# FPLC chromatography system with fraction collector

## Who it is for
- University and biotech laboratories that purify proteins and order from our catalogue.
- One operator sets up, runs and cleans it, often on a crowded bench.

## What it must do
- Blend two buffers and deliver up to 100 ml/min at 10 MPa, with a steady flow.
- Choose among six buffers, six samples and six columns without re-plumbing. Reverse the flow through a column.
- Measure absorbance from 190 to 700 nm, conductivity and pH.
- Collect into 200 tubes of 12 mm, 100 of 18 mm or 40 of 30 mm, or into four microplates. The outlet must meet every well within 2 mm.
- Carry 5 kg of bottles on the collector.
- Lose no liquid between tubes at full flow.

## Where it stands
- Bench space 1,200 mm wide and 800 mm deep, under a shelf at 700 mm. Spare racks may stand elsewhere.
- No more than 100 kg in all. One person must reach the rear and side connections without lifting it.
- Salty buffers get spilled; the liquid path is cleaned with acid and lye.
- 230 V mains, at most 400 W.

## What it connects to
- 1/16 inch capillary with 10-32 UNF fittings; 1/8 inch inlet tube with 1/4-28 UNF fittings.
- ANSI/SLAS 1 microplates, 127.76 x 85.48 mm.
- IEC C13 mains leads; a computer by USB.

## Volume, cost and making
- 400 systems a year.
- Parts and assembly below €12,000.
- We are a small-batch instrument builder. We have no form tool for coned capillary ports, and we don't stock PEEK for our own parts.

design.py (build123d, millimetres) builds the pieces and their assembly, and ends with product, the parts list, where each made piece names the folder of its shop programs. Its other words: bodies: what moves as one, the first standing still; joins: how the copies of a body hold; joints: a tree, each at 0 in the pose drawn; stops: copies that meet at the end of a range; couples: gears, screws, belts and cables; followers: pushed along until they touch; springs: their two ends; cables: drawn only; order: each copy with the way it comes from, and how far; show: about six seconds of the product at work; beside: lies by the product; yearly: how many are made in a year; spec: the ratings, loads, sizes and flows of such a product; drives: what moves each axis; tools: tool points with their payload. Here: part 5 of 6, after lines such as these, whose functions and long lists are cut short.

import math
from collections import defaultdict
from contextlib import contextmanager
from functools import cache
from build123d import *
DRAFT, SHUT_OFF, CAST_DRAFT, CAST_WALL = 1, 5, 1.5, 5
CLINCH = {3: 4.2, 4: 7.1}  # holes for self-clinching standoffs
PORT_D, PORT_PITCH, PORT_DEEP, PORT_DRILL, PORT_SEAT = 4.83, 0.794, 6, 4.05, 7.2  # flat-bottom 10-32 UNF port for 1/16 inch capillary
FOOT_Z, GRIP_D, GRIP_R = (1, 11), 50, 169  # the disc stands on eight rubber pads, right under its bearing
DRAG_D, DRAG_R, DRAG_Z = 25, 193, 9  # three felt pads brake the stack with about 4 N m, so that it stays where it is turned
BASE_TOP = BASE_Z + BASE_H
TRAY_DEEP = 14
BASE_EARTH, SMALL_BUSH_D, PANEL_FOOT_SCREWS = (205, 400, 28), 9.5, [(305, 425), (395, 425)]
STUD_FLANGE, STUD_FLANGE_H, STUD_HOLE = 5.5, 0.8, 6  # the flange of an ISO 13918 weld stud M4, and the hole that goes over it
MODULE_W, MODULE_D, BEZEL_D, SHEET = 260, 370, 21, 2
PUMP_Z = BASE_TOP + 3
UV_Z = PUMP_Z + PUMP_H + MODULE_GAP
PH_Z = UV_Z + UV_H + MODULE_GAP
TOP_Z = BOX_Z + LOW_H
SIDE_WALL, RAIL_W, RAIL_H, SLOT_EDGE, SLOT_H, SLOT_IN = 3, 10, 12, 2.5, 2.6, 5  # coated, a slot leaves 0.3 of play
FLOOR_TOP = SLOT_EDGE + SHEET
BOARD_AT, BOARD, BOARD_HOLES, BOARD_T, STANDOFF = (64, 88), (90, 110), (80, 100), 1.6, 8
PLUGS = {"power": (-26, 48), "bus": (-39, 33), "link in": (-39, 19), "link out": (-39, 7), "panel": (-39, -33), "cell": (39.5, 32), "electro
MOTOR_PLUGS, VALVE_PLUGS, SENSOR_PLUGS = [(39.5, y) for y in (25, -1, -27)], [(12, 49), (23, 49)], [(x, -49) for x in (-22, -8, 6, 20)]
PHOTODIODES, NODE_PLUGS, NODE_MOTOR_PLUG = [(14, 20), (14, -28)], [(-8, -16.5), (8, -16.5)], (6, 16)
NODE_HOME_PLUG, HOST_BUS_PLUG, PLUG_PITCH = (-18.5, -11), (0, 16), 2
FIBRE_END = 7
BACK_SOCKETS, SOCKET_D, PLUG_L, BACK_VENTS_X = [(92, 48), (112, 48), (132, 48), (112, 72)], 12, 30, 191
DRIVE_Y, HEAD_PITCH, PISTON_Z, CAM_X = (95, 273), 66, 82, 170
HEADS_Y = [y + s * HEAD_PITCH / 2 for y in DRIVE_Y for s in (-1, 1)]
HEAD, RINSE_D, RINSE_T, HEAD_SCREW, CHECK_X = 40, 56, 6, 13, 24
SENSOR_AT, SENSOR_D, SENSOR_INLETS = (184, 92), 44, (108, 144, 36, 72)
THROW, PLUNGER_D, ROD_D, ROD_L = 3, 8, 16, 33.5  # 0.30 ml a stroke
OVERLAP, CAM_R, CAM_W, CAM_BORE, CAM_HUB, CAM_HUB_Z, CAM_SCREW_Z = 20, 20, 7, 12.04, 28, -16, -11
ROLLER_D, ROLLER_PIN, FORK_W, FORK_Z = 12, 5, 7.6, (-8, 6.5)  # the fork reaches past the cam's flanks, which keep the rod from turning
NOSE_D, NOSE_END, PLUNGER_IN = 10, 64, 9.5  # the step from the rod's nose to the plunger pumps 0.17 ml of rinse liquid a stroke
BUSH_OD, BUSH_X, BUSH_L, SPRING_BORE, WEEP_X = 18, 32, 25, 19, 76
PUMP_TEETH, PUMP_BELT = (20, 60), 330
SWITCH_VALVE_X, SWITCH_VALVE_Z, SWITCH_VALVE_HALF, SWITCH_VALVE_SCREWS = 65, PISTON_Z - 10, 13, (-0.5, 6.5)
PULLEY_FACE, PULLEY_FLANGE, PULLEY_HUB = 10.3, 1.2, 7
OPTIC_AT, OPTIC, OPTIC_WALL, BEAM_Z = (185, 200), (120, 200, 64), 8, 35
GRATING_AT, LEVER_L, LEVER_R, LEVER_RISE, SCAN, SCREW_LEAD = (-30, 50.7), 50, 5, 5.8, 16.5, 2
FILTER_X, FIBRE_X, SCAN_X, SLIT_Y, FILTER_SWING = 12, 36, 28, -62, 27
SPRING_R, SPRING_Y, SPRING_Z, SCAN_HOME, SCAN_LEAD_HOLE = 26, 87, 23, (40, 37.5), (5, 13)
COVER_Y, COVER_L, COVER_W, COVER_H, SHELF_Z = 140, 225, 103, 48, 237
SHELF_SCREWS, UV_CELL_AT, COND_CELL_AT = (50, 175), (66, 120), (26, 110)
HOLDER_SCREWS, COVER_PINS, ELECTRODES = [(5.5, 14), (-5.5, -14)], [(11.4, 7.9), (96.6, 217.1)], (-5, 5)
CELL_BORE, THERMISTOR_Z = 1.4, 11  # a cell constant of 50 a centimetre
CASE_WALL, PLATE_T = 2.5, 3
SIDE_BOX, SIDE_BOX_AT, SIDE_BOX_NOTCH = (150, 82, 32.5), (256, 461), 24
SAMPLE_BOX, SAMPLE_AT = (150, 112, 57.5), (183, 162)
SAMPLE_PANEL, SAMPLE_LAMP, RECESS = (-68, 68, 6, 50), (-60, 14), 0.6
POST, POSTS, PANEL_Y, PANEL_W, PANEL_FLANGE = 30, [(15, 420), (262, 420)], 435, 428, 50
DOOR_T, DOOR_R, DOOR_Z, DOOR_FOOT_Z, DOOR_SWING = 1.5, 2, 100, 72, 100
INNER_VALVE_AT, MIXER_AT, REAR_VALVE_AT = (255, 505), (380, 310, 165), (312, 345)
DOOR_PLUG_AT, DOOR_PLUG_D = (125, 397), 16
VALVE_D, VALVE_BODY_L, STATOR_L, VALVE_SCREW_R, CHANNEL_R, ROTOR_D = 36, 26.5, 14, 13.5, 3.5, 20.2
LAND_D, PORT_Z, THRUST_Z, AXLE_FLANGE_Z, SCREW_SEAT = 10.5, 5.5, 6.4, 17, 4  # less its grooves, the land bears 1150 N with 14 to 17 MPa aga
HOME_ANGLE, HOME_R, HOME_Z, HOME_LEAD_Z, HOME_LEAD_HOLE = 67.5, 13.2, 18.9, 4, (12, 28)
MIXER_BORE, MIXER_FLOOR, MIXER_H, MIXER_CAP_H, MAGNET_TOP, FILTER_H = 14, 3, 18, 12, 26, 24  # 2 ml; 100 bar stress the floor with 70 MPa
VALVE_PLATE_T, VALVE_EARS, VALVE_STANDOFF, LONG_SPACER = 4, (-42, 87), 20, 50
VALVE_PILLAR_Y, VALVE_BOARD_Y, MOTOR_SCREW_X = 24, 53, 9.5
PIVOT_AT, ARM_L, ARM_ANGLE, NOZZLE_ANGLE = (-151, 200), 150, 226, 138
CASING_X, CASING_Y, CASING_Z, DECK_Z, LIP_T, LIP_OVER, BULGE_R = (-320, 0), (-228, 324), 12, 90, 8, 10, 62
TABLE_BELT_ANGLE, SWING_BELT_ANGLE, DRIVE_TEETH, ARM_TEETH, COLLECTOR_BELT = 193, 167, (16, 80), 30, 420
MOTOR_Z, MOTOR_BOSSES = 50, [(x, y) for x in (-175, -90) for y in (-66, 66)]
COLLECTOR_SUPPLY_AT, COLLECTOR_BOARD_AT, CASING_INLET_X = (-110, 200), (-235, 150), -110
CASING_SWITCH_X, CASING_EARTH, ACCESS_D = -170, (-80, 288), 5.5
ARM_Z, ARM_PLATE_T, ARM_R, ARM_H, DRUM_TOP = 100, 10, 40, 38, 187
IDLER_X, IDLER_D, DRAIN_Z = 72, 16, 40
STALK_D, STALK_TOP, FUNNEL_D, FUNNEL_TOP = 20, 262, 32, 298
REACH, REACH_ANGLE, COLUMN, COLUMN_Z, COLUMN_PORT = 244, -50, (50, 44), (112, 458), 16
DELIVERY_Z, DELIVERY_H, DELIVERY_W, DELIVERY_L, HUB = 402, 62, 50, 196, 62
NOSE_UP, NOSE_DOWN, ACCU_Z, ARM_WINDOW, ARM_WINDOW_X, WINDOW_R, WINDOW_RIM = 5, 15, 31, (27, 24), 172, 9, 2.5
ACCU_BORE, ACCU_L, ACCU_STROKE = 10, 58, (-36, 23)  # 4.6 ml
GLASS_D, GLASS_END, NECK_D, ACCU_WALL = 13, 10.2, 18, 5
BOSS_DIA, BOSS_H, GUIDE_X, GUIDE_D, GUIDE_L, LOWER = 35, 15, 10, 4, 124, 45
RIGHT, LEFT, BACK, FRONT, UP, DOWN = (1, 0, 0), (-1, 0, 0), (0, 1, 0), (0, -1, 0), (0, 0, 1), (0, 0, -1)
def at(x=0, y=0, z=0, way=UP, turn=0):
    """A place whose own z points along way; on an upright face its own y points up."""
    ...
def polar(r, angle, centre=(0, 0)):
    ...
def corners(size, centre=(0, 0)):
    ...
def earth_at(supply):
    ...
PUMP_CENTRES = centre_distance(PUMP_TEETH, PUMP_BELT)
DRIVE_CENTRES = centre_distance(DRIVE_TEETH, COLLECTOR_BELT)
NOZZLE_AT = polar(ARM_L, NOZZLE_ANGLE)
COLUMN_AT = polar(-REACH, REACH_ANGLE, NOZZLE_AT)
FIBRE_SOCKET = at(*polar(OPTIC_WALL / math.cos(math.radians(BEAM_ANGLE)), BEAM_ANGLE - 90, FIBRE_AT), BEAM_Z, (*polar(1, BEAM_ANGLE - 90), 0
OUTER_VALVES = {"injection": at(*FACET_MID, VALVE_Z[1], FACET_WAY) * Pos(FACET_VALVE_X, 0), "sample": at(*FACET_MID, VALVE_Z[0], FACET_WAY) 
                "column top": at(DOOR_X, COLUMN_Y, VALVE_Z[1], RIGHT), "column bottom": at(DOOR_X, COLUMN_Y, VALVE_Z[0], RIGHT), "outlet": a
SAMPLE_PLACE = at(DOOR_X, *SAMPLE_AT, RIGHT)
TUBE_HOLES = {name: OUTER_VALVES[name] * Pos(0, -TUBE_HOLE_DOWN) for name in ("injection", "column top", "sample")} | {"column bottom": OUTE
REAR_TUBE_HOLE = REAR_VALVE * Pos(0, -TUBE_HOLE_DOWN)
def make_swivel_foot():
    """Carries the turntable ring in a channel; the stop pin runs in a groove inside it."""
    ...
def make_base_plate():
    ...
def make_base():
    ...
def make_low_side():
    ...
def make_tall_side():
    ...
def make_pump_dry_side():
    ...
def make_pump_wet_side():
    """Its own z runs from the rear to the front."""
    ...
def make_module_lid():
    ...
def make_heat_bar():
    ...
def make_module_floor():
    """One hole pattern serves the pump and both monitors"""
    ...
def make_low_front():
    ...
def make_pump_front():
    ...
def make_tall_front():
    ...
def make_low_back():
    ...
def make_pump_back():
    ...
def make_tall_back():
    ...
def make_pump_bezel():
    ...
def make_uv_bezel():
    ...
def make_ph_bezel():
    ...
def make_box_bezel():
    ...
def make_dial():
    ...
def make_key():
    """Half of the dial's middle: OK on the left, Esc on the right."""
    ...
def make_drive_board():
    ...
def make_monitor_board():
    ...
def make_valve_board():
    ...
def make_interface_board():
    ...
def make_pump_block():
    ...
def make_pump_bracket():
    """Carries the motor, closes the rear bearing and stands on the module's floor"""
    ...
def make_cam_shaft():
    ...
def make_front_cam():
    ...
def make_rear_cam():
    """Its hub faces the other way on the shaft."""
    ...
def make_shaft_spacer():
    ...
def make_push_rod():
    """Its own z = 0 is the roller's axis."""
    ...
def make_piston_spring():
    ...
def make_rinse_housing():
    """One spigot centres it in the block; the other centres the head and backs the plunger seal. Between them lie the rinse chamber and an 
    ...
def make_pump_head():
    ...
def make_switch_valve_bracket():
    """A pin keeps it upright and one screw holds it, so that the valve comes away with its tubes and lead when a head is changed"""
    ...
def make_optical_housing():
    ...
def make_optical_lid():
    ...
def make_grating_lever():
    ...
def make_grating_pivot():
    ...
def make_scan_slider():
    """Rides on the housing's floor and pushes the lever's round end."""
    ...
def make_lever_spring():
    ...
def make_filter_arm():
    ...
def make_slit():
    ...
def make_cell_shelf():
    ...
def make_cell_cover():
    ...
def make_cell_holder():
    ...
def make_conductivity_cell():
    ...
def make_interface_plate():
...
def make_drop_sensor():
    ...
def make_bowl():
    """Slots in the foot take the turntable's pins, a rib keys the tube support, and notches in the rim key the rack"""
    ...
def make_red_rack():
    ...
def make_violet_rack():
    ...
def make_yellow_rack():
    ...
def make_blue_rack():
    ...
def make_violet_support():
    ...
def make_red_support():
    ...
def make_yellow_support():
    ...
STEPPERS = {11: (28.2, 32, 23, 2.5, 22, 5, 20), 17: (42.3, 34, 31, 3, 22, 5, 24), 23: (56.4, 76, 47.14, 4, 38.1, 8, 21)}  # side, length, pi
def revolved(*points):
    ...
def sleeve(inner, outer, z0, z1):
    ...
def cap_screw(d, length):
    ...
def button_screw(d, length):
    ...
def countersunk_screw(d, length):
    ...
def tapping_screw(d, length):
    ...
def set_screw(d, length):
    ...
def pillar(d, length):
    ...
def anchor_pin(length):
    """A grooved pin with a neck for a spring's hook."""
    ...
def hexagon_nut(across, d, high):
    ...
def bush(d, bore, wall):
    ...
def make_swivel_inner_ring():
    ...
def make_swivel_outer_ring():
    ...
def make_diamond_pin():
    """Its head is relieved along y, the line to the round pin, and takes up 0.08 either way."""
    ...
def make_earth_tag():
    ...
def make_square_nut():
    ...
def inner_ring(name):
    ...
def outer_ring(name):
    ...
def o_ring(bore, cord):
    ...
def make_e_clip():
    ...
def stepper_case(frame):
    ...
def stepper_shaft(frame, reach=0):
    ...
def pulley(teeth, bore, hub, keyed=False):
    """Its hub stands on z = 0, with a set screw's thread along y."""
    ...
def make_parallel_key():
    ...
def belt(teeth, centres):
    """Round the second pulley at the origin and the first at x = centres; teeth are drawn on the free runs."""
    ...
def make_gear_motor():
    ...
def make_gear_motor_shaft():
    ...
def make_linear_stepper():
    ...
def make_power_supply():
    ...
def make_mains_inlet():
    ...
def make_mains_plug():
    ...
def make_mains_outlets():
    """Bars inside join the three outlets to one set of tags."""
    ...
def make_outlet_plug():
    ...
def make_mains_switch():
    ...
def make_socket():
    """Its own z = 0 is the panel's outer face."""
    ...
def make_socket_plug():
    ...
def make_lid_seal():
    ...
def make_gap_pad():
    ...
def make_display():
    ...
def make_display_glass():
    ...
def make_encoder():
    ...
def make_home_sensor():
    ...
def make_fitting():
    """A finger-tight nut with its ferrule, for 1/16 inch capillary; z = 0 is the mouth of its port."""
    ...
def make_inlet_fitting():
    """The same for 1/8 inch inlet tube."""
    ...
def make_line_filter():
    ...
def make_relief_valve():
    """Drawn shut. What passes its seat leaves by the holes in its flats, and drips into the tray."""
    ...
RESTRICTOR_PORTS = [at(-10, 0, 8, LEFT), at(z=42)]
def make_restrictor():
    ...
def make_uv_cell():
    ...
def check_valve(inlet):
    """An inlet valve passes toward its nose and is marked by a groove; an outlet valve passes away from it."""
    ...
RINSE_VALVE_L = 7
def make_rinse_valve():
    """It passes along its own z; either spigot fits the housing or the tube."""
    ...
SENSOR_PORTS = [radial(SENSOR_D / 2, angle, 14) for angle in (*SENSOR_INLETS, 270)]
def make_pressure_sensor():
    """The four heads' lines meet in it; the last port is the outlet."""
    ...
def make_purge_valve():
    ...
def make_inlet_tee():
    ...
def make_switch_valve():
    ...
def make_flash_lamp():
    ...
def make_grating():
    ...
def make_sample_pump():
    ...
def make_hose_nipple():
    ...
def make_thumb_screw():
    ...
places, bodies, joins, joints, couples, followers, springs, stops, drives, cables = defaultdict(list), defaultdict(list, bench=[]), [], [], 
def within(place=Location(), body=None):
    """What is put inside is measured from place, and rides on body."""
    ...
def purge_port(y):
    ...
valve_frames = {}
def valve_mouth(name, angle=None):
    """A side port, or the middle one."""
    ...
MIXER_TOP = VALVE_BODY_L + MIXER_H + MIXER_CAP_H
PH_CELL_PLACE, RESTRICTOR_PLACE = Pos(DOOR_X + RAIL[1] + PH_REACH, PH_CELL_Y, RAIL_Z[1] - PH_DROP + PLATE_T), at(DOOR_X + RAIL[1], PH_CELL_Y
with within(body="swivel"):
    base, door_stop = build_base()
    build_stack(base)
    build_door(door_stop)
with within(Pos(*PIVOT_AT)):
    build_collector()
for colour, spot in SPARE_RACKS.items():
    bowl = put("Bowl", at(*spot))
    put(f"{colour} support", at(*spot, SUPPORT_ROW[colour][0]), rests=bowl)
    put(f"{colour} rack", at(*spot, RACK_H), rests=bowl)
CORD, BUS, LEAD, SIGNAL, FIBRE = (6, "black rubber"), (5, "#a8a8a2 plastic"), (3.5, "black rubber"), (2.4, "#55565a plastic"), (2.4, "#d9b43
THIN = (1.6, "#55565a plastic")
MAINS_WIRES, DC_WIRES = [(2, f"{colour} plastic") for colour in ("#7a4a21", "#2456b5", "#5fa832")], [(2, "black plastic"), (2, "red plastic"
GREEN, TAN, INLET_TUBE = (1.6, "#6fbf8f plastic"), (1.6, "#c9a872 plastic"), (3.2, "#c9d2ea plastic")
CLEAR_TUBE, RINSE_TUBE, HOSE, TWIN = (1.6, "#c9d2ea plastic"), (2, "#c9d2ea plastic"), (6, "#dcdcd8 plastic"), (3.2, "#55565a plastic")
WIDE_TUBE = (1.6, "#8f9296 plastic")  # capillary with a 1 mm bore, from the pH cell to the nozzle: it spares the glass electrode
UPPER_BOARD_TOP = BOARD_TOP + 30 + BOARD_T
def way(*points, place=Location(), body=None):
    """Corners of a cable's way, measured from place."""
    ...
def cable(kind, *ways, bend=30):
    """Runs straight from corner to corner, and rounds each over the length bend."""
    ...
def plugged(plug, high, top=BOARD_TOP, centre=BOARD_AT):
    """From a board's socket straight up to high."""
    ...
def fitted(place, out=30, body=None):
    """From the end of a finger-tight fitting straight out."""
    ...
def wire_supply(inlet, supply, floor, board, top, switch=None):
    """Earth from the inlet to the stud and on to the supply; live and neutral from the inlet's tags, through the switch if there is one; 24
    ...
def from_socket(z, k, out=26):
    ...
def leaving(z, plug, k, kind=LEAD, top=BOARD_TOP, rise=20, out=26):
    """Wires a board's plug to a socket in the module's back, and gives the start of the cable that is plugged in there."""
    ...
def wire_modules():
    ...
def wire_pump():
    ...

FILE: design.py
def wire_monitors():
    x, y, beam, end = *OPTIC_AT, FLOOR_TOP + BEAM_Z, OPTIC[1] / 2
    with within(Pos(0, 0, UV_Z)):
        cable(LEAD, plugged(PLUGS["bus"], 27), way((12, 121, 27), (12, 121, 62)), plugged(PLUGS["bus"], 62, UPPER_BOARD_TOP)[::-1], bend=11)
        cable(LEAD, plugged(MOTOR_PLUGS[2], 27), way((125, 61, 27), (135, 33, 27), (x + FILTER_X, 33, beam), (x + FILTER_X, y - end - 32, beam)), bend=14)
        cable(LEAD, plugged(MOTOR_PLUGS[0], 27), way((119, 113, 27), (119, 352, 27), (x + SCAN_X, 352, beam), (x + SCAN_X, y + end + 32, beam)), bend=13)
        cable(LEAD, plugged(PLUGS["lamp"], 75, UPPER_BOARD_TOP), way((x + GRATING_AT[0], 55, 80), (x + GRATING_AT[0], 55, beam + 17)), bend=16)
        u, h = SCAN_LEAD_HOLE
        cable(SIGNAL, way((SCAN_HOME[0], SCAN_HOME[1] - 4, OPTIC_WALL + 1.5), (SCAN_HOME[0], 10, 10), (u, -50, h), (u, -end - 16, h), place=Pos(x, y, FLOOR_TOP)), way((130, 24, 20), (84, 24, 26)), plugged(SENSOR_PLUGS[3], 26)[::-1], bend=10)
        splitter = way((0, 0, 13), (0, 0, 40), place=Pos(x, y, FLOOR_TOP) * FIBRE_SOCKET) + way((236, 62, 100))
        cable(FIBRE, splitter, plugged(PHOTODIODES[1], 100, UPPER_BOARD_TOP + FIBRE_END)[::-1])
        cable(FIBRE, splitter, way((110, 300, 100), (BACK_SOCKETS[3][0], 330, BACK_SOCKETS[3][1]), (BACK_SOCKETS[3][0], MODULE_D - 10, BACK_SOCKETS[3][1])))
    shelf = Pos(MODULE_W, COVER_Y, SHELF_Z)
    (u, v), rear = UV_CELL_AT, COVER_L + 16
    cable(FIBRE, from_socket(UV_Z, 3), way((200, 424, 284), (235, 392, 275)), way((u - 40, rear + 4, 30), (u - 6, rear, 9), (u - 6, rear - 40, 9), (u - 24, v + 20, 9), (u - 24, v - 56, 11), (u, v - 56, 11.5), (u, v - 8, 11.5), place=shelf), bend=16)
    cable(FIBRE, way((u, v + 8, 11.5), (u, v + 60, 11.5), (u, rear - 30, 9), (u, rear + 4, 9), (u - 40, rear + 8, 34), place=shelf), way((235, 394, 266), (200, 424, 263)), leaving(UV_Z, PHOTODIODES[0], 2, FIBRE, UPPER_BOARD_TOP + FIBRE_END, 32)[::-1], bend=20)
    (u, v) = COND_CELL_AT
    cell_plug = leaving(PH_Z, PLUGS["cell"], 2)
    for along, s in zip((*ELECTRODES, THERMISTOR_Z), (-1.7, 0, 1.7)):
        lead = way((u, v + along, 33.5), (u, v + along, 42), (u + s, 190, 40), (u + s, 190, -12), (u + s, rear + 2, -12), (s - 20, rear + 8 + s, 150), place=shelf)
        cable(THIN, lead, way((200, 424, 440 + s)), cell_plug[::-1], bend=14)
    cable(SIGNAL, way((0, 0, 86), (0, 0, 150), place=PH_CELL_PLACE, body="door"), way((450, 400, 520), body="door"), way((440, 470, 470)), leaving(PH_Z, PLUGS["electrode"], 3, SIGNAL, out=62)[::-1])


def valve_tail(name, side, out=30):
    """From a valve's board past its motor, and out of the notch in its cover."""
    place, body = valve_frames[name]
    x, y = side * NODE_PLUGS[1][0], VALVE_BOARD_Y + NODE_PLUGS[1][1]
    return way((x, y, -STANDOFF - BOARD_T), (x, y, -32), (21 * side, 18, -28), (21 * side, -14, -12), (4 * side, -26, -9), ((6.3 + out / 5) * side, -38 - out, -9), place=place, body=body)


def box_tail(place, centre, size, side, body=None, notch=0):
    x, y = centre[0] + side * NODE_PLUGS[1][0], centre[1] + NODE_PLUGS[1][1]
    return way((x, y, STANDOFF + BOARD_T), (x, y, 24), *[(notch + 4 * side, up - size[1] / 2, z) for up, z in ((12, 22), (8, 8), (-26, 8))], place=place, body=body)


def wire_valves():
    side_box, sample = at(MODULE_W, *SIDE_BOX_AT, RIGHT), SAMPLE_PLACE * Pos(0, 0, -VALVE_STANDOFF) * Rot(0, 180, 0)
    cable(BUS, leaving(PUMP_Z, PLUGS["bus"], 2), way((195, 424, 125), (232, 390, 140), (280, 386, 150), (286, 384, 300), (274, 286, 330)), box_tail(side_box, (0, 0), SIDE_BOX, -1, notch=SIDE_BOX_NOTCH)[::-1])
    cable(BUS, box_tail(side_box, (0, 0), SIDE_BOX, 1, notch=SIDE_BOX_NOTCH), way((276, 330, 300), (296, 385, 296)), valve_tail("buffer", 1, 34)[::-1])
    cable(BUS, valve_tail("buffer", -1, 60), way((360, 400, 215)), way((408, 394, 215), body="door"), valve_tail("outlet", 1, 60)[::-1])
    cable(BUS, valve_tail("outlet", -1), way((400, 270, 275), (385, 262, 420), body="door"), valve_tail("flow", -1, 22)[::-1])
    cable(BUS, valve_tail("flow", 1, 34), valve_tail("column top", 1)[::-1])
    cable(BUS, valve_tail("column top", -1), valve_tail("injection", 1)[::-1])
    cable(BUS, valve_tail("injection", -1), way((325, 28, 420), (325, 28, 270), body="door"), valve_tail("sample", -1)[::-1])
    cable(BUS, valve_tail("sample", 1, 50), valve_tail("column bottom", -1, 50)[::-1])
    cable(BUS, valve_tail("column bottom", 1), way((385, 70, 245), (385, 70, 80), body="door"), box_tail(sample, (-20, -20), SAMPLE_BOX, 1, "door")[::-1])
    cable(BUS, box_tail(sample, (-20, -20), SAMPLE_BOX, -1, "door"), way((392, 264, 82), body="door"), valve_tail("mixer", 1, 6)[::-1])
    u, v = NODE_MOTOR_PLUG
    sensor, home = polar(HOME_R, HOME_ANGLE), (-NODE_HOME_PLUG[0], VALVE_BOARD_Y + NODE_HOME_PLUG[1])
    for name, (place, body) in valve_frames.items():
        cable(LEAD, way((-u, VALVE_BOARD_Y + v, -STANDOFF - BOARD_T), (-u, VALVE_BOARD_Y + v, -40), (18, 32, -56), (8.5, 8.5, -56), place=place, body=body), bend=14)
        if name != "mixer":
            for k, colour in ((-1, "red"), (0, "black"), (1, "white")):  # 5 V, ground and signal
                start, hole, pin = *[polar(0.8 * k, HOME_ANGLE + 90, spot) for spot in (sensor, HOME_LEAD_HOLE)], (home[0], home[1] + PLUG_PITCH * k)
                lead = [(*start, HOME_Z - 8), (*start, HOME_LEAD_Z), (*hole, HOME_LEAD_Z), (*hole, -22), (*pin, -22), (*pin, -STANDOFF - BOARD_T)]
                cable((0.8, f"{colour} plastic"), way(*lead, place=place, body=body), bend=3.6)
    x, y = NODE_PLUGS[0][0] - PLUG_PITCH - 20, NODE_PLUGS[0][1] - 20
    lamp = [(*SAMPLE_LAMP, PLATE_T + SAMPLE_BOX[2] - RECESS - 8), (*SAMPLE_LAMP, 36), (x, y, 30), (x, y, STANDOFF + BOARD_T)]
    for side, colour in ((-1, "red"), (1, "black")):  # crimped in with the 24 V and the ground of a bus plug
        cable((0.8, f"{colour} plastic"), way(*lamp, place=sample * Pos(side * PLUG_PITCH / 2, 0), body="door"), bend=10)
    cable(LEAD, way((u - 20, v - 20, STANDOFF + BOARD_T), (u - 20, v - 20, 32), (-14, 20, 32), (8, 20, 32), place=sample, body="door"), bend=12)


def wire_collector():
    floor, board = CASING_Z, COLLECTOR_BOARD_AT
    top = floor - SHEET + STANDOFF + BOARD_T
    wire_supply((CASING_INLET_X, CASING_INLET.position.Y - 22, 45), COLLECTOR_SUPPLY_AT, floor, board, top, (CASING_SWITCH_X, CASING_SWITCH.position.Y + 20, 45))
    (x, y), tag = earth_at(COLLECTOR_SUPPLY_AT), (CASING_EARTH[0] - 9, CASING_EARTH[1])
    cable(MAINS_WIRES[2], way((x + 9, y + 1.5, floor + 8), (x + 9, y + 1.5, 28), (*tag, 28), (*tag, MOTOR_Z - 8)), bend=8)
    for plug, motor in zip(MOTOR_PLUGS[1:], collector_motors()):
        x, y, _ = motor.position
        cable(LEAD, plugged(plug, 76, top, board), way((x - 46, y, 76), (x - STEPPERS[17][0] / 2, y, 76)), bend=16)
    for plug, x, z, high in ((SENSOR_PLUGS[0], -HOME_X - 4, floor + 1.5, 16), (SENSOR_PLUGS[1], -HOME_X - 8, MOTOR_Z + 1.5, 56)):
        cable(SIGNAL, plugged(plug, max(high, 38), top, board), way((-190, 88, high), (-68, 88, high), (x - 16, 0, z), (x, 0, z)), bend=12)
    arm = at(*COLUMN_AT, DELIVERY_Z, turn=REACH_ANGLE)
    for kind, plug, s in ((LEAD, MOTOR_PLUGS[0], -2), (SIGNAL, SENSOR_PLUGS[2], 2)):
        rising = plugged(plug, 62, top, board) + way((s, 0, 62 - DELIVERY_Z), (s, 0, 20), (0, 8, 36 + s), (0, 24.4, 36 + s), (15, 24, 36 + s), (25, 16, 36 + s), (40, 14, 26), place=arm)
        if kind is LEAD:
            cable(kind, rising, way((60, 9, 5), (88, 9, 5), (DELIVERY_L - ACCU_L - 26, 17, 14), (DELIVERY_L - ACCU_L - 13, 11, ACCU_Z), place=arm), bend=14)
        else:
            with within(arm * at(REACH, turn=-REACH_ANGLE), "nozzle"):
                head = way((-48, 0, -34), (-16, 0, -44))
                cable(THIN, way(*[(x, y, -44 + y / 2) for x, y in ((-16, 0), (-21, 0), (-21, 14), (21, 14), (21, 0), (16, 0))]), bend=5)  # on to the emitter
            cable(kind, rising, way((56, 4, 5), (138, 0, 7), (152, 0, -12), (178, -8, -30), place=arm), head)
    return plugged(PLUGS["link in"], 60, top, board) + way((-170, 270, 60)) + way((0, 0, -42), (0, 0, 40), place=CASING_CABLE_HOLE)


def port(name, angle=None, out=30):
    place, body = valve_frames[name]
    return fitted(place * valve_mouth(name, angle), out, body)


def through_door(name, x=0, y=0):
    """From inside to outside, by the bush under a valve."""
    return way((x, y - 20, -12 + y), (x, y, -10 + y), (x, y, 2), (x, y, 26 - 2 * y), place=TUBE_HOLES[name], body="door")


def on_door(*points):
    return way(*points, body="door")


def plumb_pumps():
    """Inlet tubes, the heads in parallel to the sensor, and one rinse line through all four housings. The free ends in the tray go into the user's bottles."""
    heads, valves, tray = MODULE_W + RINSE_T + CHECK_X, MODULE_W + SWITCH_VALVE_X, BASE_TOP - TRAY_DEEP + 2 - PUMP_Z
    buffer = port("buffer", out=16) + way((0, 0, 52), (0, 0, -36), place=REAR_TUBE_HOLE) + way((345, 395, 100), (352, 300, 60))
    cable(INLET_TUBE, port("buffer", 90, 120), way((REAR_VALVE_AT[0] - 30, PANEL_Y + 14, TOP_Z - 20)), bend=60)
    with within(Pos(0, 0, PUMP_Z)):
        for y in DRIVE_Y:
            for s in (-1, 1):
                head, low = y + s * HEAD_PITCH / 2, PISTON_Z - HEAD / 2 - 48
                inlet = way((valves, y + 6 * s, SWITCH_VALVE_Z - 15), (valves, y + 6 * s, 25), (valves + 24, y + 8 * s, tray + 6))
                cable(INLET_TUBE, inlet, buffer[::-1] if (y, s) == (DRIVE_Y[0], 1) else way((valves + 40 + 5 * s, y / 2 + 90 + 6 * s, tray)))
                cable(INLET_TUBE, way((valves, y + 28 * s, SWITCH_VALVE_Z), (valves, y + 48 * s, SWITCH_VALVE_Z), (valves - 3, head + 8 * s, low - 22), (heads, head, low - 22), (heads, head, low)))
        sensor = at(MODULE_W, *SENSOR_AT, RIGHT)
        for y, mouth, out in zip(HEADS_Y, SENSOR_PORTS, (32, 14, 14, 32)):
            cable(TAN, fitted(purge_port(y), 12), way((heads - 16, y + math.copysign(8, SENSOR_AT[0] - y), 156)), fitted(sensor * mouth, out)[::-1], bend=12)
        x, nipple = MODULE_W + 2.5, RINSE_D / 2 + RINSE_VALVE_L
        for (a, b), side in zip(zip(HEADS_Y, HEADS_Y[1:]), (1, -1, 1)):
            cable(RINSE_TUBE, way(*[(x, y, PISTON_Z + side * z) for y, z in ((a, nipple), (a, 55 - 5 * side), (b, 55 - 5 * side), (b, nipple))]), bend=10)
        for y, s in ((HEADS_Y[0], -1), (HEADS_Y[-1], 1)):
            cable(RINSE_TUBE, way((x, y, PISTON_Z - nipple), (x, y, 28), (heads + 5, y + 22 * s, 8), (valves + 10, y + 22 * s, tray)), bend=16)
        return fitted(sensor * SENSOR_PORTS[-1], 9) + way((MODULE_W + 40, SENSOR_AT[0] + 10, 48), (MODULE_W + 84, SENSOR_AT[0] + 20, 92), (MODULE_W + 86, 300, 140), (MODULE_W + 85, 388, 140))

def plumb():
    """In the order of flow: sensor, mixer, filter, injection valve, flow valve, column valves, cells, restrictor, outlet valve, accumulator, nozzle."""
    mixer, shelf, injection = valve_frames["mixer"][0], Pos(MODULE_W, COVER_Y, SHELF_Z), OUTER_VALVES["injection"]
    cable(GREEN, plumb_pumps(), on_door((408, 390, 205), (404, 258, 205)), fitted(mixer * Pos(0, 0, VALVE_BODY_L) * side_port(270), 14, "door")[::-1])
    cable(TAN, fitted(mixer * at(z=MIXER_TOP + FILTER_H), 16, "door"), on_door((420, 240, 284), (420, 110, 420)), through_door("injection", 1.2, 1.2), way((50, -30, 26), place=injection, body="door"), port("injection", 0, 18)[::-1])
    cable(GREEN, port("injection", 90, 20), way((34, 30, 50), (22, -40, 50), place=injection, body="door"), through_door("injection", 1.2, -1.2)[:0:-1], on_door((335, 110, 432), (300, 170, 560)), port("flow")[::-1], bend=50)
    cable(GREEN, port("flow", 135, 20), on_door((334, 300, 470), (334, 205, 440)), through_door("column top"), port("column top", out=20)[::-1])
    cable(TAN, port("column top", 90, 40), on_door((455, 105, 560), (462, 110, 420)), port("column bottom", 90)[::-1], bend=60)
    cable(TAN, port("column bottom", out=18), through_door("column bottom")[::-1], on_door((404, 200, 250), (335, 205, 310)), port("flow", 0, 22)[::-1])
    cable(CLEAR_TUBE, port("injection", 135, 40), way((-90, -90, 40), (50, -130, 40), place=injection, body="door"), port("injection", 315, 40)[::-1], bend=80)  # the sample loop
    for angle, k in ((225, 1), (270, -1)):  # to waste
        cable(CLEAR_TUBE, port("injection", angle, 9), way((-1.2, 1.2 * k, 12), (-1.2, 1.2 * k, 2), (-1.2, 1.2 * k, -11), (-1.2, -24, -11 + k), place=TUBE_HOLES["injection"], body="door"),
              on_door((423 + k, 100, 420), (423 + k, 104, 92), (423 + k, 421, 92)), way((460, 424 + k, 86), (480, 470 + 2 * k, 1), (480, 540 + 2 * k, 1)), bend=20)
    sample = SAMPLE_PLACE * Pos(0, 0, -VALVE_STANDOFF) * Rot(0, 180, 0) * Pos(0, 0, PLATE_T)
    cable(CLEAR_TUBE, port("sample", 135, 30), way((-46, -40, 16), (-40, -150, 14), place=OUTER_VALVES["sample"], body="door"), bend=50)
    cable(GREEN, port("sample", out=10), through_door("sample", -1.2)[::-1], on_door((392, 62, 230), (394, 62, 128)), fitted(sample * SAMPLE_PUMP_PORTS[0], 20, "door")[::-1])
    cable(GREEN, fitted(sample * SAMPLE_PUMP_PORTS[1], 20, "door"), through_door("sample", 1.2), way((26, -30, 58), (14, 150, 62), place=OUTER_VALVES["sample"], body="door"), port("injection", out=16)[::-1])
    (u, v), (p, q) = UV_CELL_AT, COND_CELL_AT
    cable(TAN, port("flow", 90, 20), on_door((320, 300, 560), (404, 388, 560), (406, 388, 228)), way((350, 384, 226), (345, 300, 220)), fitted(shelf * at(u, v, 1.5, DOWN), 12)[::-1])
    cable(GREEN, fitted(shelf * at(u, v, 21.5), 7), way((u - 10, q - 66, 38), place=shelf), fitted(shelf * at(p, q - 25, 15.5, FRONT), 26)[::-1])
    cable(GREEN, fitted(shelf * at(p, q + 25, 15.5, BACK), 20), way((u + 5, COVER_L - 25, 9), (u + 5, COVER_L + 30, 9), place=shelf), way((400, 422, 290), (452, 424, 290)), on_door((452, 300, 290)), fitted(RESTRICTOR_PLACE * RESTRICTOR_PORTS[0], 22, "door")[::-1], bend=20)
    cable(CLEAR_TUBE, fitted(RESTRICTOR_PLACE * RESTRICTOR_PORTS[1], 24, "door"), fitted(PH_CELL_PLACE * PH_PORTS[0], 50, "door")[::-1])
    cable(WIDE_TUBE, fitted(PH_CELL_PLACE * PH_PORTS[1], 20, "door"), on_door((490, 312, 335)), port("outlet", out=18)[::-1])
    cable(CLEAR_TUBE, port("outlet", 90, 8), on_door((450, 322, 392), (450, 322, 500), (445, 400, 540)), way((445, 470, 480), (470, 500, 1), (470, 560, 1)), bend=50)  # to waste
    with within(Pos(*PIVOT_AT) * at(*COLUMN_AT, DELIVERY_Z, turn=REACH_ANGLE), "bench"):
        cap = at(DELIVERY_L - 2, 0, ACCU_Z, RIGHT)
        cable(WIDE_TUBE, fitted(cap * cap_port(CAP_PORTS[0]), 70), way((REACH, 0, 135), (REACH, 0, BOSS_H - 20)), way((REACH, 0, -NOSE_DOWN), body="nozzle"), bend=40)
        accumulator = way((-4, -44, -230), (10, -40, -24), (130, -52, 4)) + fitted(cap * cap_port(CAP_PORTS[1]))[::-1]
    slack = way((60, 530, 40), (420, 560, 60), (420, 600, 200), (0, 580, 110), (-440, 560, 130), body="bench")  # for the stack's half turn
    cable(WIDE_TUBE, port("outlet", 135, 20), on_door((520, 280, 350), (530, 400, 320)), way((460, 520, 260)), slack, accumulator, bend=120)
    with within(Pos(*PIVOT_AT) * at(*NOZZLE_AT, ARM_Z + ARM_PLATE_T, turn=NOZZLE_ANGLE), "swing"):
        drain = way((STALK_D / 2 + 4, 0, DRAIN_Z), (STALK_D / 2 + 50, 0, DRAIN_Z))
    cable(HOSE, drain, way((-250, 470, 125), (-220, 545, 104), (-220, 570, 3), (-220, 630, 3), body="bench"))


with within(body="swivel"):
    wire_modules()
    with within(Pos(0, 0, PUMP_Z)):
        wire_pump()
    wire_monitors()
    wire_valves()
    plumb()
    link = leaving(PUMP_Z, PLUGS["link in"], 0) + way((66, 424, 134), (40, 392, 134), (-22, 392, 112))
with within(Pos(*PIVOT_AT)):
    slack = way((100, 215, 100), (96, 300, 3), (230, 380, 3), (560, 380, 3), (560, 440, 3), (-60, 440, 3))  # lies behind the stack, and follows its half turn
    cable((5, "black rubber"), link, slack, wire_collector()[::-1])

if __name__ == "__main__":
    def copies(piece, shape):
        return [place * shape for place in places[piece]]

    assembly = Compound(children=[
        *copies("Base", make_base()),  # Base
        *copies("Rear post", make_rear_post()),  # Rear post
        *copies("Hinge pin", make_hinge_pin()),  # Hinge pin
        *copies("Base plate", make_base_plate()),  # Base plate
        *copies("Swivel foot", make_swivel_foot()),  # Swivel foot
        *copies("Pump dry side", make_pump_dry_side()),  # Pump dry side
        *copies("Pump front", make_pump_front()),  # Pump front
        *copies("Pump wet side", make_pump_wet_side()),  # Pump wet side
        *copies("Pump bezel", make_pump_bezel()),  # Pump bezel
        *copies("Dial", make_dial()),  # Dial
        *copies("Key", make_key()),  # Key
        *copies("Module floor", make_module_floor()),  # Module floor
        *copies("Heat bar", make_heat_bar()),  # Heat bar
        *copies("Drive board", make_drive_board()),  # Drive board
        *copies("Pump block", make_pump_block()),  # Pump block
        *copies("Front cam", make_front_cam()),  # Front cam
        *copies("Rear cam", make_rear_cam()),  # Rear cam
        *copies("Cam shaft", make_cam_shaft()),  # Cam shaft
        *copies("Shaft spacer", make_shaft_spacer()),  # Shaft spacer
        *copies("Pump bracket", make_pump_bracket()),  # Pump bracket
        *copies("Push rod", make_push_rod()),  # Push rod
        *copies("Piston spring", make_piston_spring()),  # Piston spring
        *copies("Rinse housing", make_rinse_housing()),  # Rinse housing
        *copies("Pump head", make_pump_head()),  # Pump head
        *copies("Switch valve bracket", make_switch_valve_bracket()),  # Switch valve bracket
        *copies("Module lid", make_module_lid()),  # Module lid
        *copies("Pump back", make_pump_back()),  # Pump back
        *copies("Tall side", make_tall_side()),  # Tall side
        *copies("Tall front", make_tall_front()),  # Tall front
        *copies("UV bezel", make_uv_bezel()),  # UV bezel
        *copies("Monitor board", make_monitor_board()),  # Monitor board
        *copies("Optical housing", make_optical_housing()),  # Optical housing
        *copies("Filter arm", make_filter_arm()),  # Filter arm
        *copies("Scan slider", make_scan_slider()),  # Scan slider
        *copies("Grating lever", make_grating_lever()),  # Grating lever
        *copies("Grating pivot", make_grating_pivot()),  # Grating pivot
        *copies("Lever spring", make_lever_spring()),  # Lever spring
        *copies("Slit", make_slit()),  # Slit
        *copies("Optical lid", make_optical_lid()),  # Optical lid
        *copies("Tall back", make_tall_back()),  # Tall back
        *copies("Low side", make_low_side()),  # Low side
        *copies("Low front", make_low_front()),  # Low front
        *copies("PH bezel", make_ph_bezel()),  # PH bezel
        *copies("Low back", make_low_back()),  # Low back
        *copies("Box bezel", make_box_bezel()),  # Box bezel
        *copies("Interface plate", make_interface_plate()),  # Interface plate
        *copies("Interface board", make_interface_board()),  # Interface board
        *copies("Interface cover", make_interface_cover()),  # Interface cover
        *copies("Side box plate", make_side_box_plate()),  # Side box plate
        *copies("Valve board", make_valve_board()),  # Valve board
        *copies("Side box cover", make_side_box_cover()),  # Side box cover
        *copies("Cell shelf", make_cell_shelf()),  # Cell shelf
        *copies("Cell holder", make_cell_holder()),  # Cell holder
        *copies("Conductivity cell", make_conductivity_cell()),  # Conductivity cell
        *copies("Cell cover", make_cell_cover()),  # Cell cover
        *copies("Door", make_door()),  # Door
        *copies("Door foot", make_door_foot()),  # Door foot
        *copies("Door heel", make_door_heel()),  # Door heel
        *copies("Door top", make_door_top()),  # Door top
        *copies("Short rail", make_short_rail()),  # Short rail
        *copies("Long rail", make_long_rail()),  # Long rail
        *copies("Sample pump plate", make_sample_pump_plate()),  # Sample pump plate
        *copies("Sample pump cover", make_sample_pump_cover()),  # Sample pump cover
        *copies("Mixer bracket", make_mixer_bracket()),  # Mixer bracket
        *copies("Valve plate", make_valve_plate()),  # Valve plate
        *copies("Valve cover", make_valve_cover()),  # Valve cover
        *copies("Valve body", make_valve_body()),  # Valve body
        *copies("Mixer rotor", make_mixer_rotor()),  # Mixer rotor
        *copies("Mixer body", make_mixer_body()),  # Mixer body
        *copies("Mixer chamber", make_mixer_chamber()),  # Mixer chamber
        *copies("Mixer cap", make_mixer_cap()),  # Mixer cap
        *copies("Valve axle", make_valve_axle()),  # Valve axle
        *copies("Selector rotor", make_selector_rotor()),  # Selector rotor
        *copies("Selector stator", make_selector_stator()),  # Selector stator
        *copies("Injection rotor", make_injection_rotor()),  # Injection rotor
        *copies("Injection stator", make_injection_stator()),  # Injection stator
        *copies("Flow rotor", make_flow_rotor()),  # Flow rotor
        *copies("Flow stator", make_flow_stator()),  # Flow stator
        *copies("Buffer rotor", make_buffer_rotor()),  # Buffer rotor
        *copies("Buffer stator", make_buffer_stator()),  # Buffer stator
        *copies("Valve strap", make_valve_strap()),  # Valve strap
        *copies("PH bracket", make_ph_bracket()),  # PH bracket
        *copies("PH cell", make_ph_cell()),  # PH cell
        *copies("Rear panel", make_rear_panel()),  # Rear panel
        *copies("Top pin", make_top_pin()),  # Top pin
        *copies("Casing", make_casing()),  # Casing
        *copies("Column", make_column()),  # Column
        *copies("Pivot tube", make_pivot_tube()),  # Pivot tube
        *copies("Arm plate", make_arm_plate()),  # Arm plate
        *copies("Inner shaft", make_inner_shaft()),  # Inner shaft
        *copies("Table shaft", make_table_shaft()),  # Table shaft
        *copies("Support arm", make_support_arm()),  # Support arm
        *copies("Funnel stalk", make_funnel_stalk()),  # Funnel stalk
        *copies("Funnel", make_funnel()),  # Funnel
        *copies("Turntable", make_turntable()),  # Turntable
        *copies("Motor plate", make_motor_plate()),  # Motor plate
        *copies("Casing floor", make_casing_floor()),  # Casing floor
        *copies("Safety bar", make_safety_bar()),  # Safety bar
        *copies("Delivery arm", make_delivery_arm()),  # Delivery arm
        *copies("Accumulator neck", make_accumulator_neck()),  # Accumulator neck
        *copies("Accumulator flange", make_accumulator_flange()),  # Accumulator flange
        *copies("Accumulator yoke", make_accumulator_yoke()),  # Accumulator yoke
        *copies("Accumulator piston", make_accumulator_piston()),  # Accumulator piston
        *copies("Accumulator cap", make_accumulator_cap()),  # Accumulator cap
        *copies("Arm cover", make_arm_cover()),  # Arm cover
        *copies("Guide boss", make_guide_boss()),  # Guide boss
        *copies("Sensor holder", make_sensor_holder()),  # Sensor holder
        *copies("Guide rod", make_guide_rod()),  # Guide rod
        *copies("Drop sensor", make_drop_sensor()),  # Drop sensor
        *copies("Guide spring", make_guide_spring()),  # Guide spring
        *copies("Column cap", make_column_cap()),  # Column cap
        *copies("Bowl", make_bowl()),  # Bowl
        *copies("Blue rack", make_blue_rack()),  # Blue rack
        *copies("Violet rack", make_violet_rack()),  # Violet rack
        *copies("Red rack", make_red_rack()),  # Red rack
        *copies("Yellow rack", make_yellow_rack()),  # Yellow rack
        *copies("Violet support", make_violet_support()),  # Violet support
        *copies("Red support", make_red_support()),  # Red support
        *copies("Yellow support", make_yellow_support()),  # Yellow support
        *copies("Mains switch", make_mains_switch()),  # Mains switch
        *copies("Mains inlet", make_mains_inlet()),  # Mains inlet
        *copies("Mains outlets", make_mains_outlets()),  # Mains outlets
        *copies("Outlet plug", make_outlet_plug()),  # Outlet plug
        *copies("Earth tag", make_earth_tag()),  # Earth tag
        *copies("Earth stud", button_screw(4, 10)),  # Earth stud
        *copies("Weld stud", revolved((0, 0), (STUD_FLANGE, 0), (STUD_FLANGE, STUD_FLANGE_H), (4, STUD_FLANGE_H), (4, 8), (0, 8))),  # Weld stud
        *copies("Display", make_display()),  # Display
        *copies("Display glass", make_display_glass()),  # Display glass
        *copies("Encoder", make_encoder()),  # Encoder
        *copies("Encoder ring", sleeve(22.1, 30, 1.55, 10)),  # Encoder ring
        *copies("Power supply", make_power_supply()),  # Power supply
        *copies("Gap pad", make_gap_pad()),  # Gap pad
        *copies("Nut M4", hexagon_nut(7, 4, 3.2)),  # Nut M4
        *copies("Cam roller", sleeve(ROLLER_PIN + 0.02, ROLLER_D, -CAM_W / 2, CAM_W / 2)),  # Cam roller
        *copies("Bearing 6001 outer ring", outer_ring("6001")),  # Bearing 6001 outer ring
        *copies("Bearing 6001 inner ring", inner_ring("6001")),  # Bearing 6001 inner ring
        *copies("Pump motor", stepper_case(23)),  # Pump motor
        *copies("Pump motor shaft", stepper_shaft(23)),  # Pump motor shaft
        *copies("Home sensor", make_home_sensor()),  # Home sensor
        *copies("Pulley 20", pulley(20, 8, 15)),  # Pulley 20
        *copies("Cam pulley", pulley(PUMP_TEETH[1], 12, 24, keyed=True)),  # Cam pulley
        *copies("Parallel key", make_parallel_key()),  # Parallel key
        *copies("Rod bush", sleeve(ROD_D, BUSH_OD + 0.03, 0, BUSH_L)),  # Rod bush
        *copies("Home magnet", sleeve(0, 5, 0, 2)),  # Home magnet
        *copies("Pump belt", belt(PUMP_TEETH, PUMP_CENTRES)),  # Pump belt
        *copies("Plunger", sleeve(0, PLUNGER_D, 0, 40)),  # Plunger
        *copies("Spring seat", sleeve(11, 17, 0, 1)),  # Spring seat
        *copies("Rinse seal", o_ring(NOSE_D, 1.5)),  # Rinse seal
        *copies("Rinse valve", make_rinse_valve()),  # Rinse valve
        *copies("Swivel inner ring", make_swivel_inner_ring()),  # Swivel inner ring
        *copies("Swivel outer ring", make_swivel_outer_ring()),  # Swivel outer ring
        *copies("Drag pad", sleeve(0, DRAG_D, 0, 4)),  # Drag pad
        *copies("Grip pad", sleeve(0, GRIP_D, 0, FOOT_Z[0])),  # Grip pad
        *copies("Roller pin", sleeve(0, ROLLER_PIN, -7, 7)),  # Roller pin
        *copies("Diamond pin", make_diamond_pin()),  # Diamond pin
        *copies("Piston seal", sleeve(PLUNGER_D, 14, 0, 4)),  # Piston seal
        *copies("Inlet check valve", check_valve(inlet=True)),  # Inlet check valve
        *copies("Outlet check valve", check_valve(inlet=False)),  # Outlet check valve
        *copies("Seat washer", sleeve(2, 6.7, 0, 1)),  # Seat washer
        *copies("Purge valve", make_purge_valve()),  # Purge valve
        *copies("Relief valve", make_relief_valve()),  # Relief valve
        *copies("Inlet tee", make_inlet_tee()),  # Inlet tee
        *copies("Switch valve", make_switch_valve()),  # Switch valve
        *copies("Side grommet", bush(SMALL_BUSH_D, 6.5, SIDE_WALL)),  # Side grommet
        *copies("Pressure sensor", make_pressure_sensor()),  # Pressure sensor
        *copies("Thin nut M12", hexagon_nut(18, 12, 6)),  # Thin nut M12
        *copies("Module inlet", make_mains_inlet()),  # Module inlet
        *copies("Mains plug", make_mains_plug()),  # Mains plug
        *copies("Signal socket", make_socket()),  # Signal socket
        *copies("Signal plug", make_socket_plug()),  # Signal plug
        *copies("Light guide socket", make_socket()),  # Light guide socket
        *copies("Light guide plug", make_socket_plug()),  # Light guide plug
        *copies("Electrode socket", make_socket()),  # Electrode socket
        *copies("Electrode plug", make_socket_plug()),  # Electrode plug
        *copies("Socket nut", hexagon_nut(14, SOCKET_D, 2.5)),  # Socket nut
        *copies("Lid seal", make_lid_seal()),  # Lid seal
        *copies("Low foot", sleeve(0, 20, -5.5, 0)),  # Low foot
        *copies("Fibre receptacle", revolved((11, 0), (13.5, 0), (13.5, 9), (6, 9), (6, 14), (2.4, 14), (2.4, FIBRE_END), (11, FIBRE_END))),  # Fibre receptacle
        *copies("Condenser", sleeve(0, 12.6, 0, 4)),  # Condenser
        *copies("Flash lamp", make_flash_lamp()),  # Flash lamp
        *copies("Fibre socket", revolved((1.2, -9), (6, -9), (6, 3), (9, 3), (9, 6), (6.3, 6), (6.3, 13), (1.2, 13))),  # Fibre socket
        *copies("Filter motor", stepper_case(11)),  # Filter motor
        *copies("Filter motor shaft", stepper_shaft(11)),  # Filter motor shaft
        *copies("Blocking filter", sleeve(0, 12.5, 0, 2)),  # Blocking filter
        *copies("Scan nut", sleeve(5.05, 10, 0, 12)),  # Scan nut
        *copies("Scan motor", stepper_case(11)),  # Scan motor
        *copies("Scan screw", stepper_shaft(11, 44)),  # Scan screw
        *copies("Lever washer", sleeve(6.1, 14, 0, 0.5)),  # Lever washer
        *copies("Grating", make_grating()),  # Grating
        *copies("Short anchor pin", anchor_pin(16)),  # Short anchor pin
        *copies("Long anchor pin", anchor_pin(25)),  # Long anchor pin
        *copies("Square nut", make_square_nut()),  # Square nut
        *copies("Tall foot", sleeve(0, 20, -10, 0)),  # Tall foot
        *copies("Door magnet", sleeve(0, 8, 0, 3)),  # Door magnet
        *copies("Nut M3", hexagon_nut(5.5, 3, 2.4)),  # Nut M3
        *copies("UV cell", make_uv_cell()),  # UV cell
        *copies("Cell electrode", revolved((0, -13), (2.4, -13), (2.4, -8), (3, -8), (3, 0), (5, 0), (5, 4), (0, 4))),  # Cell electrode
        *copies("Cell thermistor", revolved((0, -8), (3, -8), (3, 0), (5, 0), (5, 4), (0, 4))),  # Cell thermistor
        *copies("Fitting", make_fitting()),  # Fitting
        *copies("Inlet fitting", make_inlet_fitting()),  # Inlet fitting
        *copies("Door grommet", bush(SMALL_BUSH_D, 6.5, DOOR_T)),  # Door grommet
        *copies("Door plug", bush(DOOR_PLUG_D, 0, DOOR_T)),  # Door plug
        *copies("Sample pump", make_sample_pump()),  # Sample pump
        *copies("Pilot lamp", revolved((0, -8), (3, -8), (3, 0), (4.5, 0), (4.5, 0.6), (2, 1.5), (0, 1.5))),  # Pilot lamp
        *copies("Mixer motor", make_gear_motor()),  # Mixer motor
        *copies("Mixer motor shaft", make_gear_motor_shaft()),  # Mixer motor shaft
        *copies("Mixer magnet", sleeve(0, 6, 0, 3)),  # Mixer magnet
        *copies("Stir bar", sleeve(0, 5, 0, 12)),  # Stir bar
        *copies("Mixer seal", o_ring(MIXER_BORE + 1, 1.5)),  # Mixer seal
        *copies("Washer M3", sleeve(3.2, 7, 0, 0.5)),  # Washer M3
        *copies("Washer M4", sleeve(4.3, 9, 0, 0.8)),  # Washer M4
        *copies("Line filter", make_line_filter()),  # Line filter
        *copies("Valve motor", make_gear_motor()),  # Valve motor
        *copies("Valve motor shaft", make_gear_motor_shaft()),  # Valve motor shaft
        *copies("Valve sensor", sleeve(0, 4, 0, 10)),  # Valve sensor
        *copies("Valve magnet", sleeve(0, 3, 0, 2)),  # Valve magnet
        *copies("Stator washer", sleeve(3.2, 6, 0, 0.5)),  # Stator washer
        *copies("Thrust bearing", sleeve(10, 18, 0, 5.5)),  # Thrust bearing
        *copies("Disc springs", sleeve(10.2, 20, 0, AXLE_FLANGE_Z - THRUST_Z - 5.5)),  # Disc springs
        *copies("PH seal", o_ring(16, 1.5)),  # PH seal
        *copies("PH electrode", revolved((0, 12), (12, 12), (12, 25), (16, 25), (16, 34), (24, 34), (24, 44), (16, 44), (16, 64), (7, 68), (4, 86), (0, 86))),  # PH electrode
        *copies("Restrictor", make_restrictor()),  # Restrictor
        *copies("Panel grommet", bush(SMALL_BUSH_D, 6.5, SHEET)),  # Panel grommet
        *copies("Nut M6", hexagon_nut(10, 6, 5.2)),  # Nut M6
        *copies("Casing grommet", bush(SMALL_BUSH_D, 5, CAST_WALL + 0.15)),  # Casing grommet
        *copies("Column grommet", bush(14, 11, 7)),  # Column grommet
        *copies("Bearing 6004 outer ring", outer_ring("6004")),  # Bearing 6004 outer ring
        *copies("Bearing 6004 inner ring", inner_ring("6004")),  # Bearing 6004 inner ring
        *copies("Bearing 688 outer ring", outer_ring("688")),  # Bearing 688 outer ring
        *copies("Bearing 688 inner ring", inner_ring("688")),  # Bearing 688 inner ring
        *copies("Arm pulley", pulley(30, 8, 18)),  # Arm pulley
        *copies("Table pulley", pulley(30, 12, 20)),  # Table pulley
        *copies("Arm belt", belt((ARM_TEETH, ARM_TEETH), ARM_L)),  # Arm belt
        *copies("Belt idler", revolved((4, 0), (10, 0), (10, 9), (IDLER_D, 9), (IDLER_D, 21.5), (0, 21.5), (0, 8), (4, 8))),  # Belt idler
        *copies("Hose nipple", make_hose_nipple()),  # Hose nipple
        *copies("Collector motor", stepper_case(17)),  # Collector motor
        *copies("Collector motor shaft", stepper_shaft(17)),  # Collector motor shaft
        *copies("Pulley 16", pulley(16, 5, 12)),  # Pulley 16
        *copies("Swing pulley", pulley(DRIVE_TEETH[1], 20, 27)),  # Swing pulley
        *copies("Drive belt", belt(DRIVE_TEETH, DRIVE_CENTRES)),  # Drive belt
        *copies("Inner pulley", pulley(DRIVE_TEETH[1], 8, 18)),  # Inner pulley
        *copies("Casing foot", revolved((9, 0), (22, 0), (25, CASING_Z - SHEET), (4.5, CASING_Z - SHEET), (4.5, 5), (9, 5))),  # Casing foot
        *copies("Bar spacer", sleeve(5.3, 10, 0, 12)),  # Bar spacer
        *copies("Linear stepper", make_linear_stepper()),  # Linear stepper
        *copies("Linear stepper rod", sleeve(0, 3, -55, 42)),  # Linear stepper rod
        *copies("Accumulator cylinder", revolved((ACCU_BORE + 1, 1 - ACCU_L), (GLASS_D, 1 - ACCU_L), (GLASS_D, GLASS_END), (ACCU_BORE, GLASS_END), (ACCU_BORE, 2 - ACCU_L))),  # Accumulator cylinder
        *copies("Accumulator guide", sleeve(0, 4, 0, 140)),  # Accumulator guide
        *copies("Accumulator seal", o_ring(8.2, 1)),  # Accumulator seal
        *copies("Accumulator gasket", sleeve(10.2, 15, -0.1, 0.9)),  # Accumulator gasket
        *copies("Drop light", revolved((0, 0), (3, 0), (3, 5), (1.5, 6), (0, 6))),  # Drop light
        *copies("Drop receiver", revolved((0, 0), (3, 0), (3, 5), (1.5, 6), (0, 6))),  # Drop receiver
        *copies("Nozzle", sleeve(1, 1.6, 0, 26)),  # Nozzle
        *copies("E-clip", make_e_clip()),  # E-clip
        *copies("Thumb screw", make_thumb_screw()),  # Thumb screw
        *copies("Button screw M3x4", button_screw(3, 4)),  # Button screw M3x4
        *copies("Button screw M3x5", button_screw(3, 5)),  # Button screw M3x5
        *copies("Button screw M3x6", button_screw(3, 6)),  # Button screw M3x6
        *copies("Button screw M3x8", button_screw(3, 8)),  # Button screw M3x8
        *copies("Button screw M4x10", button_screw(4, 10)),  # Button screw M4x10
        *copies("Button screw M4x12", button_screw(4, 12)),  # Button screw M4x12
        *copies("Button screw M4x6", button_screw(4, 6)),  # Button screw M4x6
        *copies("Button screw M4x8", button_screw(4, 8)),  # Button screw M4x8
        *copies("Button screw M5x12", button_screw(5, 12)),  # Button screw M5x12
        *copies("Button screw M5x30", button_screw(5, 30)),  # Button screw M5x30
        *copies("Button screw M5x8", button_screw(5, 8)),  # Button screw M5x8
        *copies("Cap screw M2.5x40", cap_screw(2.5, 40)),  # Cap screw M2.5x40
        *copies("Cap screw M3x10", cap_screw(3, 10)),  # Cap screw M3x10
        *copies("Cap screw M3x40", cap_screw(3, 40)),  # Cap screw M3x40
        *copies("Cap screw M3x60", cap_screw(3, 60)),  # Cap screw M3x60
        *copies("Cap screw M4x10", cap_screw(4, 10)),  # Cap screw M4x10
        *copies("Cap screw M4x16", cap_screw(4, 16)),  # Cap screw M4x16
        *copies("Cap screw M4x20", cap_screw(4, 20)),  # Cap screw M4x20
        *copies("Cap screw M4x55", cap_screw(4, 55)),  # Cap screw M4x55
        *copies("Cap screw M6x20", cap_screw(6, 20)),  # Cap screw M6x20
        *copies("Countersunk screw M3x8", countersunk_screw(3, 8)),  # Countersunk screw M3x8
        *copies("Countersunk screw M4x10", countersunk_screw(4, 10)),  # Countersunk screw M4x10
        *copies("Dowel 3x10", sleeve(0, 3, 0, 10)),  # Dowel 3x10
        *copies("Dowel 3x18", sleeve(0, 3, 0, 18)),  # Dowel 3x18
        *copies("Dowel 4x8", sleeve(0, 4, 0, 8)),  # Dowel 4x8
        *copies("Dowel 4x12", sleeve(0, 4, 0, 12)),  # Dowel 4x12
        *copies("Dowel 8x20", sleeve(0, 8, 0, 20)),  # Dowel 8x20
        *copies("Dowel 8x28", sleeve(0, 8, 0, 28)),  # Dowel 8x28
        *copies("Pillar M3x30", pillar(3, 30)),  # Pillar M3x30
        *copies("Pillar M4x50", pillar(4, 50)),  # Pillar M4x50
        *copies("Set screw M3x4", set_screw(3, 4)),  # Set screw M3x4
        *copies("Set screw M3x6", set_screw(3, 6)),  # Set screw M3x6
        *copies("Set screw M4x10", set_screw(4, 10)),  # Set screw M4x10
        *copies("Set screw M5x8", set_screw(5, 8)),  # Set screw M5x8
        *copies("Spacer M4x35", hexagon_nut(7, 4, 35)),  # Spacer M4x35
        *copies("Spacer M4x55", hexagon_nut(7, 4, 55)),  # Spacer M4x55
        *copies("Spacer M4x60", hexagon_nut(7, 4, 60)),  # Spacer M4x60
        *copies("Standoff M3x8", sleeve(3, CLINCH[3], 0, 8)),  # Standoff M3x8
        *copies("Standoff M4x20", sleeve(4, CLINCH[4], 0, 20)),  # Standoff M4x20
        *copies("Tapping screw 2.9x9.5", tapping_screw(2.9, 9.5)),  # Tapping screw 2.9x9.5
        *copies("Tapping screw 3.5x13", tapping_screw(3.5, 13)),  # Tapping screw 3.5x13
    ])

CAST, PROFILE, ALU, BENT_ALU, STEEL = "aluminium A356", "aluminium 6063-T6", "aluminium 6061-T6", "aluminium 5052-H32", "steel DC01"
SHAFT, CAM_STEEL, STAINLESS, HOUSING, ACETAL = "free-cutting steel 11SMnPb30", "case-hardening steel 16MnCr5", "stainless steel 303", "ABS V0", "acetal (POM)"
WETTED, TITANIUM, ROTOR_STEEL = "PPSU", "titanium grade 2", "stainless steel 316"
GREY, GREY_PLASTIC = "#48484a paint", "#48484a plastic"
STANDARDS = {"Cap screw": "ISO4762", "Button screw": "ISO7380", "Countersunk screw": "ISO10642", "Set screw": "ISO4026", "Tapping screw": "TAPPING", "Dowel": "ISO2338", "Standoff": "STANDOFF"}  # screws are A2: the buffers are salty


def made(folder, material, finish, **more):
    return {"folder": folder, "material": material, "finish": finish, **more}


def bought(name, finish, material, grams, threads=(), **more):
    return {"bought": name, "finish": finish, "material": material, "grams": grams, **({"threads": threads} if threads else {}), **more}


def thread(male, d, pitch, z0, z1, spot=(0, 0)):
    return {"male": male, "d": d, "pitch": pitch, "from": [*spot, z0], "to": [*spot, z1]}


def port_thread(mouth, d=PORT_D, pitch=PORT_PITCH, deep=PORT_DEEP):
    return {"male": False, "d": d, "pitch": pitch, "from": list(mouth.position), "to": list((mouth * Pos(0, 0, -deep)).position)}


def stepper_threads(frame):
    pitch, d = STEPPERS[frame][2:4]
    return [thread(False, d, {3: 0.5, 4: 0.7}[d], -5.5, 0, spot) for spot in corners((pitch, pitch))]


def in_valve(name, angle=None):
    """A point in the channel behind a side port, or behind the middle one."""
    spot = (0, 0, 4) if angle is None else (*polar(8, angle), PORT_Z)
    return [round(v, 2) for v in (valve_frames[name][0] * Pos(0, 0, VALVE_BODY_L) * Pos(*spot)).position]


def hub_thread(bore, hub):
    return {"male": False, "d": 3, "pitch": 0.5, "from": [0, bore / 2, PULLEY_HUB / 2], "to": [0, hub / 2, PULLEY_HUB / 2]}


TURNTABLE_RING = "ball-bearing turntable ring 300 x 350 x 8, aluminium with steel balls, tapped M4, 200 kg"

CHECK_THREADS, SOCKET_THREAD = [thread(True, 8, 1.25, -6, 0), thread(False, 6, 1, 6, 12)], [thread(True, SOCKET_D, 1, -10, 0)]

product = {
    "name": "Bench chromatography system with fraction collector",
    "yearly": 400,
    "pieces": {
        "Base": made("base", CAST, GREY),
        "Rear post": made("rear_post", PROFILE, "aluminium"),
        "Hinge pin": made("hinge_pin", STAINLESS, "stainless steel"),
        "Base plate": made("base_plate", STEEL, "zinc steel"),
        "Swivel foot": made("swivel_foot", ALU, "#e4e2da paint"),
        "Pump dry side": made("pump_dry_side", PROFILE, GREY),
        "Pump front": made("pump_front", STEEL, GREY),
        "Pump wet side": made("pump_wet_side", PROFILE, GREY),
        "Pump bezel": made("pump_bezel", HOUSING, GREY_PLASTIC),
        "Dial": made("dial", "ABS", "#97989a plastic"),
        "Key": made("key", "ABS", "#7d7f82 plastic"),
        "Module floor": made("module_floor", STEEL, "zinc steel"),
        "Heat bar": made("heat_bar", ALU, "aluminium"),
        "Drive board": made("drive_board", "FR4", "green"),
        "Pump block": made("pump_block", ALU, "aluminium"),
        "Front cam": made("front_cam", CAM_STEEL, "steel"),
        "Rear cam": made("rear_cam", CAM_STEEL, "steel"),
        "Cam shaft": made("cam_shaft", SHAFT, "steel"),
        "Shaft spacer": made("shaft_spacer", ALU, "aluminium"),
        "Pump bracket": made("pump_bracket", STEEL, "zinc steel"),
        "Push rod": made("push_rod", STAINLESS, "stainless steel"),
        "Piston spring": made("piston_spring", "stainless steel 304", "stainless steel"),
        "Rinse housing": made("rinse_housing", ACETAL, "#77797c plastic"),
        "Pump head": made("pump_head", TITANIUM, "stainless steel"),
        "Switch valve bracket": made("switch_valve_bracket", "stainless steel 304", "stainless steel"),
        "Module lid": made("module_lid", STEEL, GREY),
        "Pump back": made("pump_back", STEEL, GREY),
        "Tall side": made("tall_side", PROFILE, GREY),
        "Tall front": made("tall_front", STEEL, GREY),
        "UV bezel": made("uv_bezel", HOUSING, GREY_PLASTIC),
        "Monitor board": made("monitor_board", "FR4", "green"),
        "Optical housing": made("optical_housing", ALU, "#26282c paint", threads=[thread(False, 5, 0.8, 0, OPTIC_WALL, GRATING_AT)]),
        "Filter arm": made("filter_arm", ALU, "#26282c paint"),
        "Scan slider": made("scan_slider", ACETAL, "#e4e2da plastic"),
        "Grating lever": made("grating_lever", ALU, "#26282c paint"),
        "Grating pivot": made("grating_pivot", STAINLESS, "stainless steel", threads=[thread(True, 5, 0.8, -7, -1.6)]),
        "Lever spring": made("lever_spring", "stainless steel 304", "stainless steel"),
        "Slit": made("slit", STEEL, "blackened steel"),
        "Optical lid": made("optical_lid", STEEL, "black paint"),
        "Tall back": made("tall_back", STEEL, GREY),
        "Low side": made("low_side", PROFILE, GREY),
        "Low front": made("low_front", STEEL, GREY),
        "PH bezel": made("ph_bezel", HOUSING, GREY_PLASTIC),
        "Low back": made("low_back", STEEL, GREY),
        "Box bezel": made("box_bezel", HOUSING, GREY_PLASTIC),
        "Interface plate": made("interface_plate", STEEL, GREY),
        "Interface board": made("interface_board", "FR4", "green"),
        "Interface cover": made("interface_cover", HOUSING, GREY_PLASTIC),
        "Side box plate": made("side_box_plate", STEEL, GREY),
        "Valve board": made("valve_board", "FR4", "green"),
        "Side box cover": made("side_box_cover", HOUSING, "black plastic"),
        "Cell shelf": made("cell_shelf", STEEL, "black paint"),
        "Cell holder": made("cell_holder", ACETAL, "#e4e2da plastic"),
        "Conductivity cell": made("conductivity_cell", WETTED, "#b9a08a plastic"),
        "Cell cover": made("cell_cover", "ABS", "#66686d plastic"),
        "Door": made("door", STEEL, GREY),
        "Door foot": made("door_foot", STEEL, GREY),
        "Door heel": made("door_heel", STEEL, GREY),
        "Door top": made("door_top", STEEL, GREY),
        "Short rail": made("short_rail", PROFILE, "aluminium"),
        "Long rail": made("long_rail", PROFILE, "aluminium"),
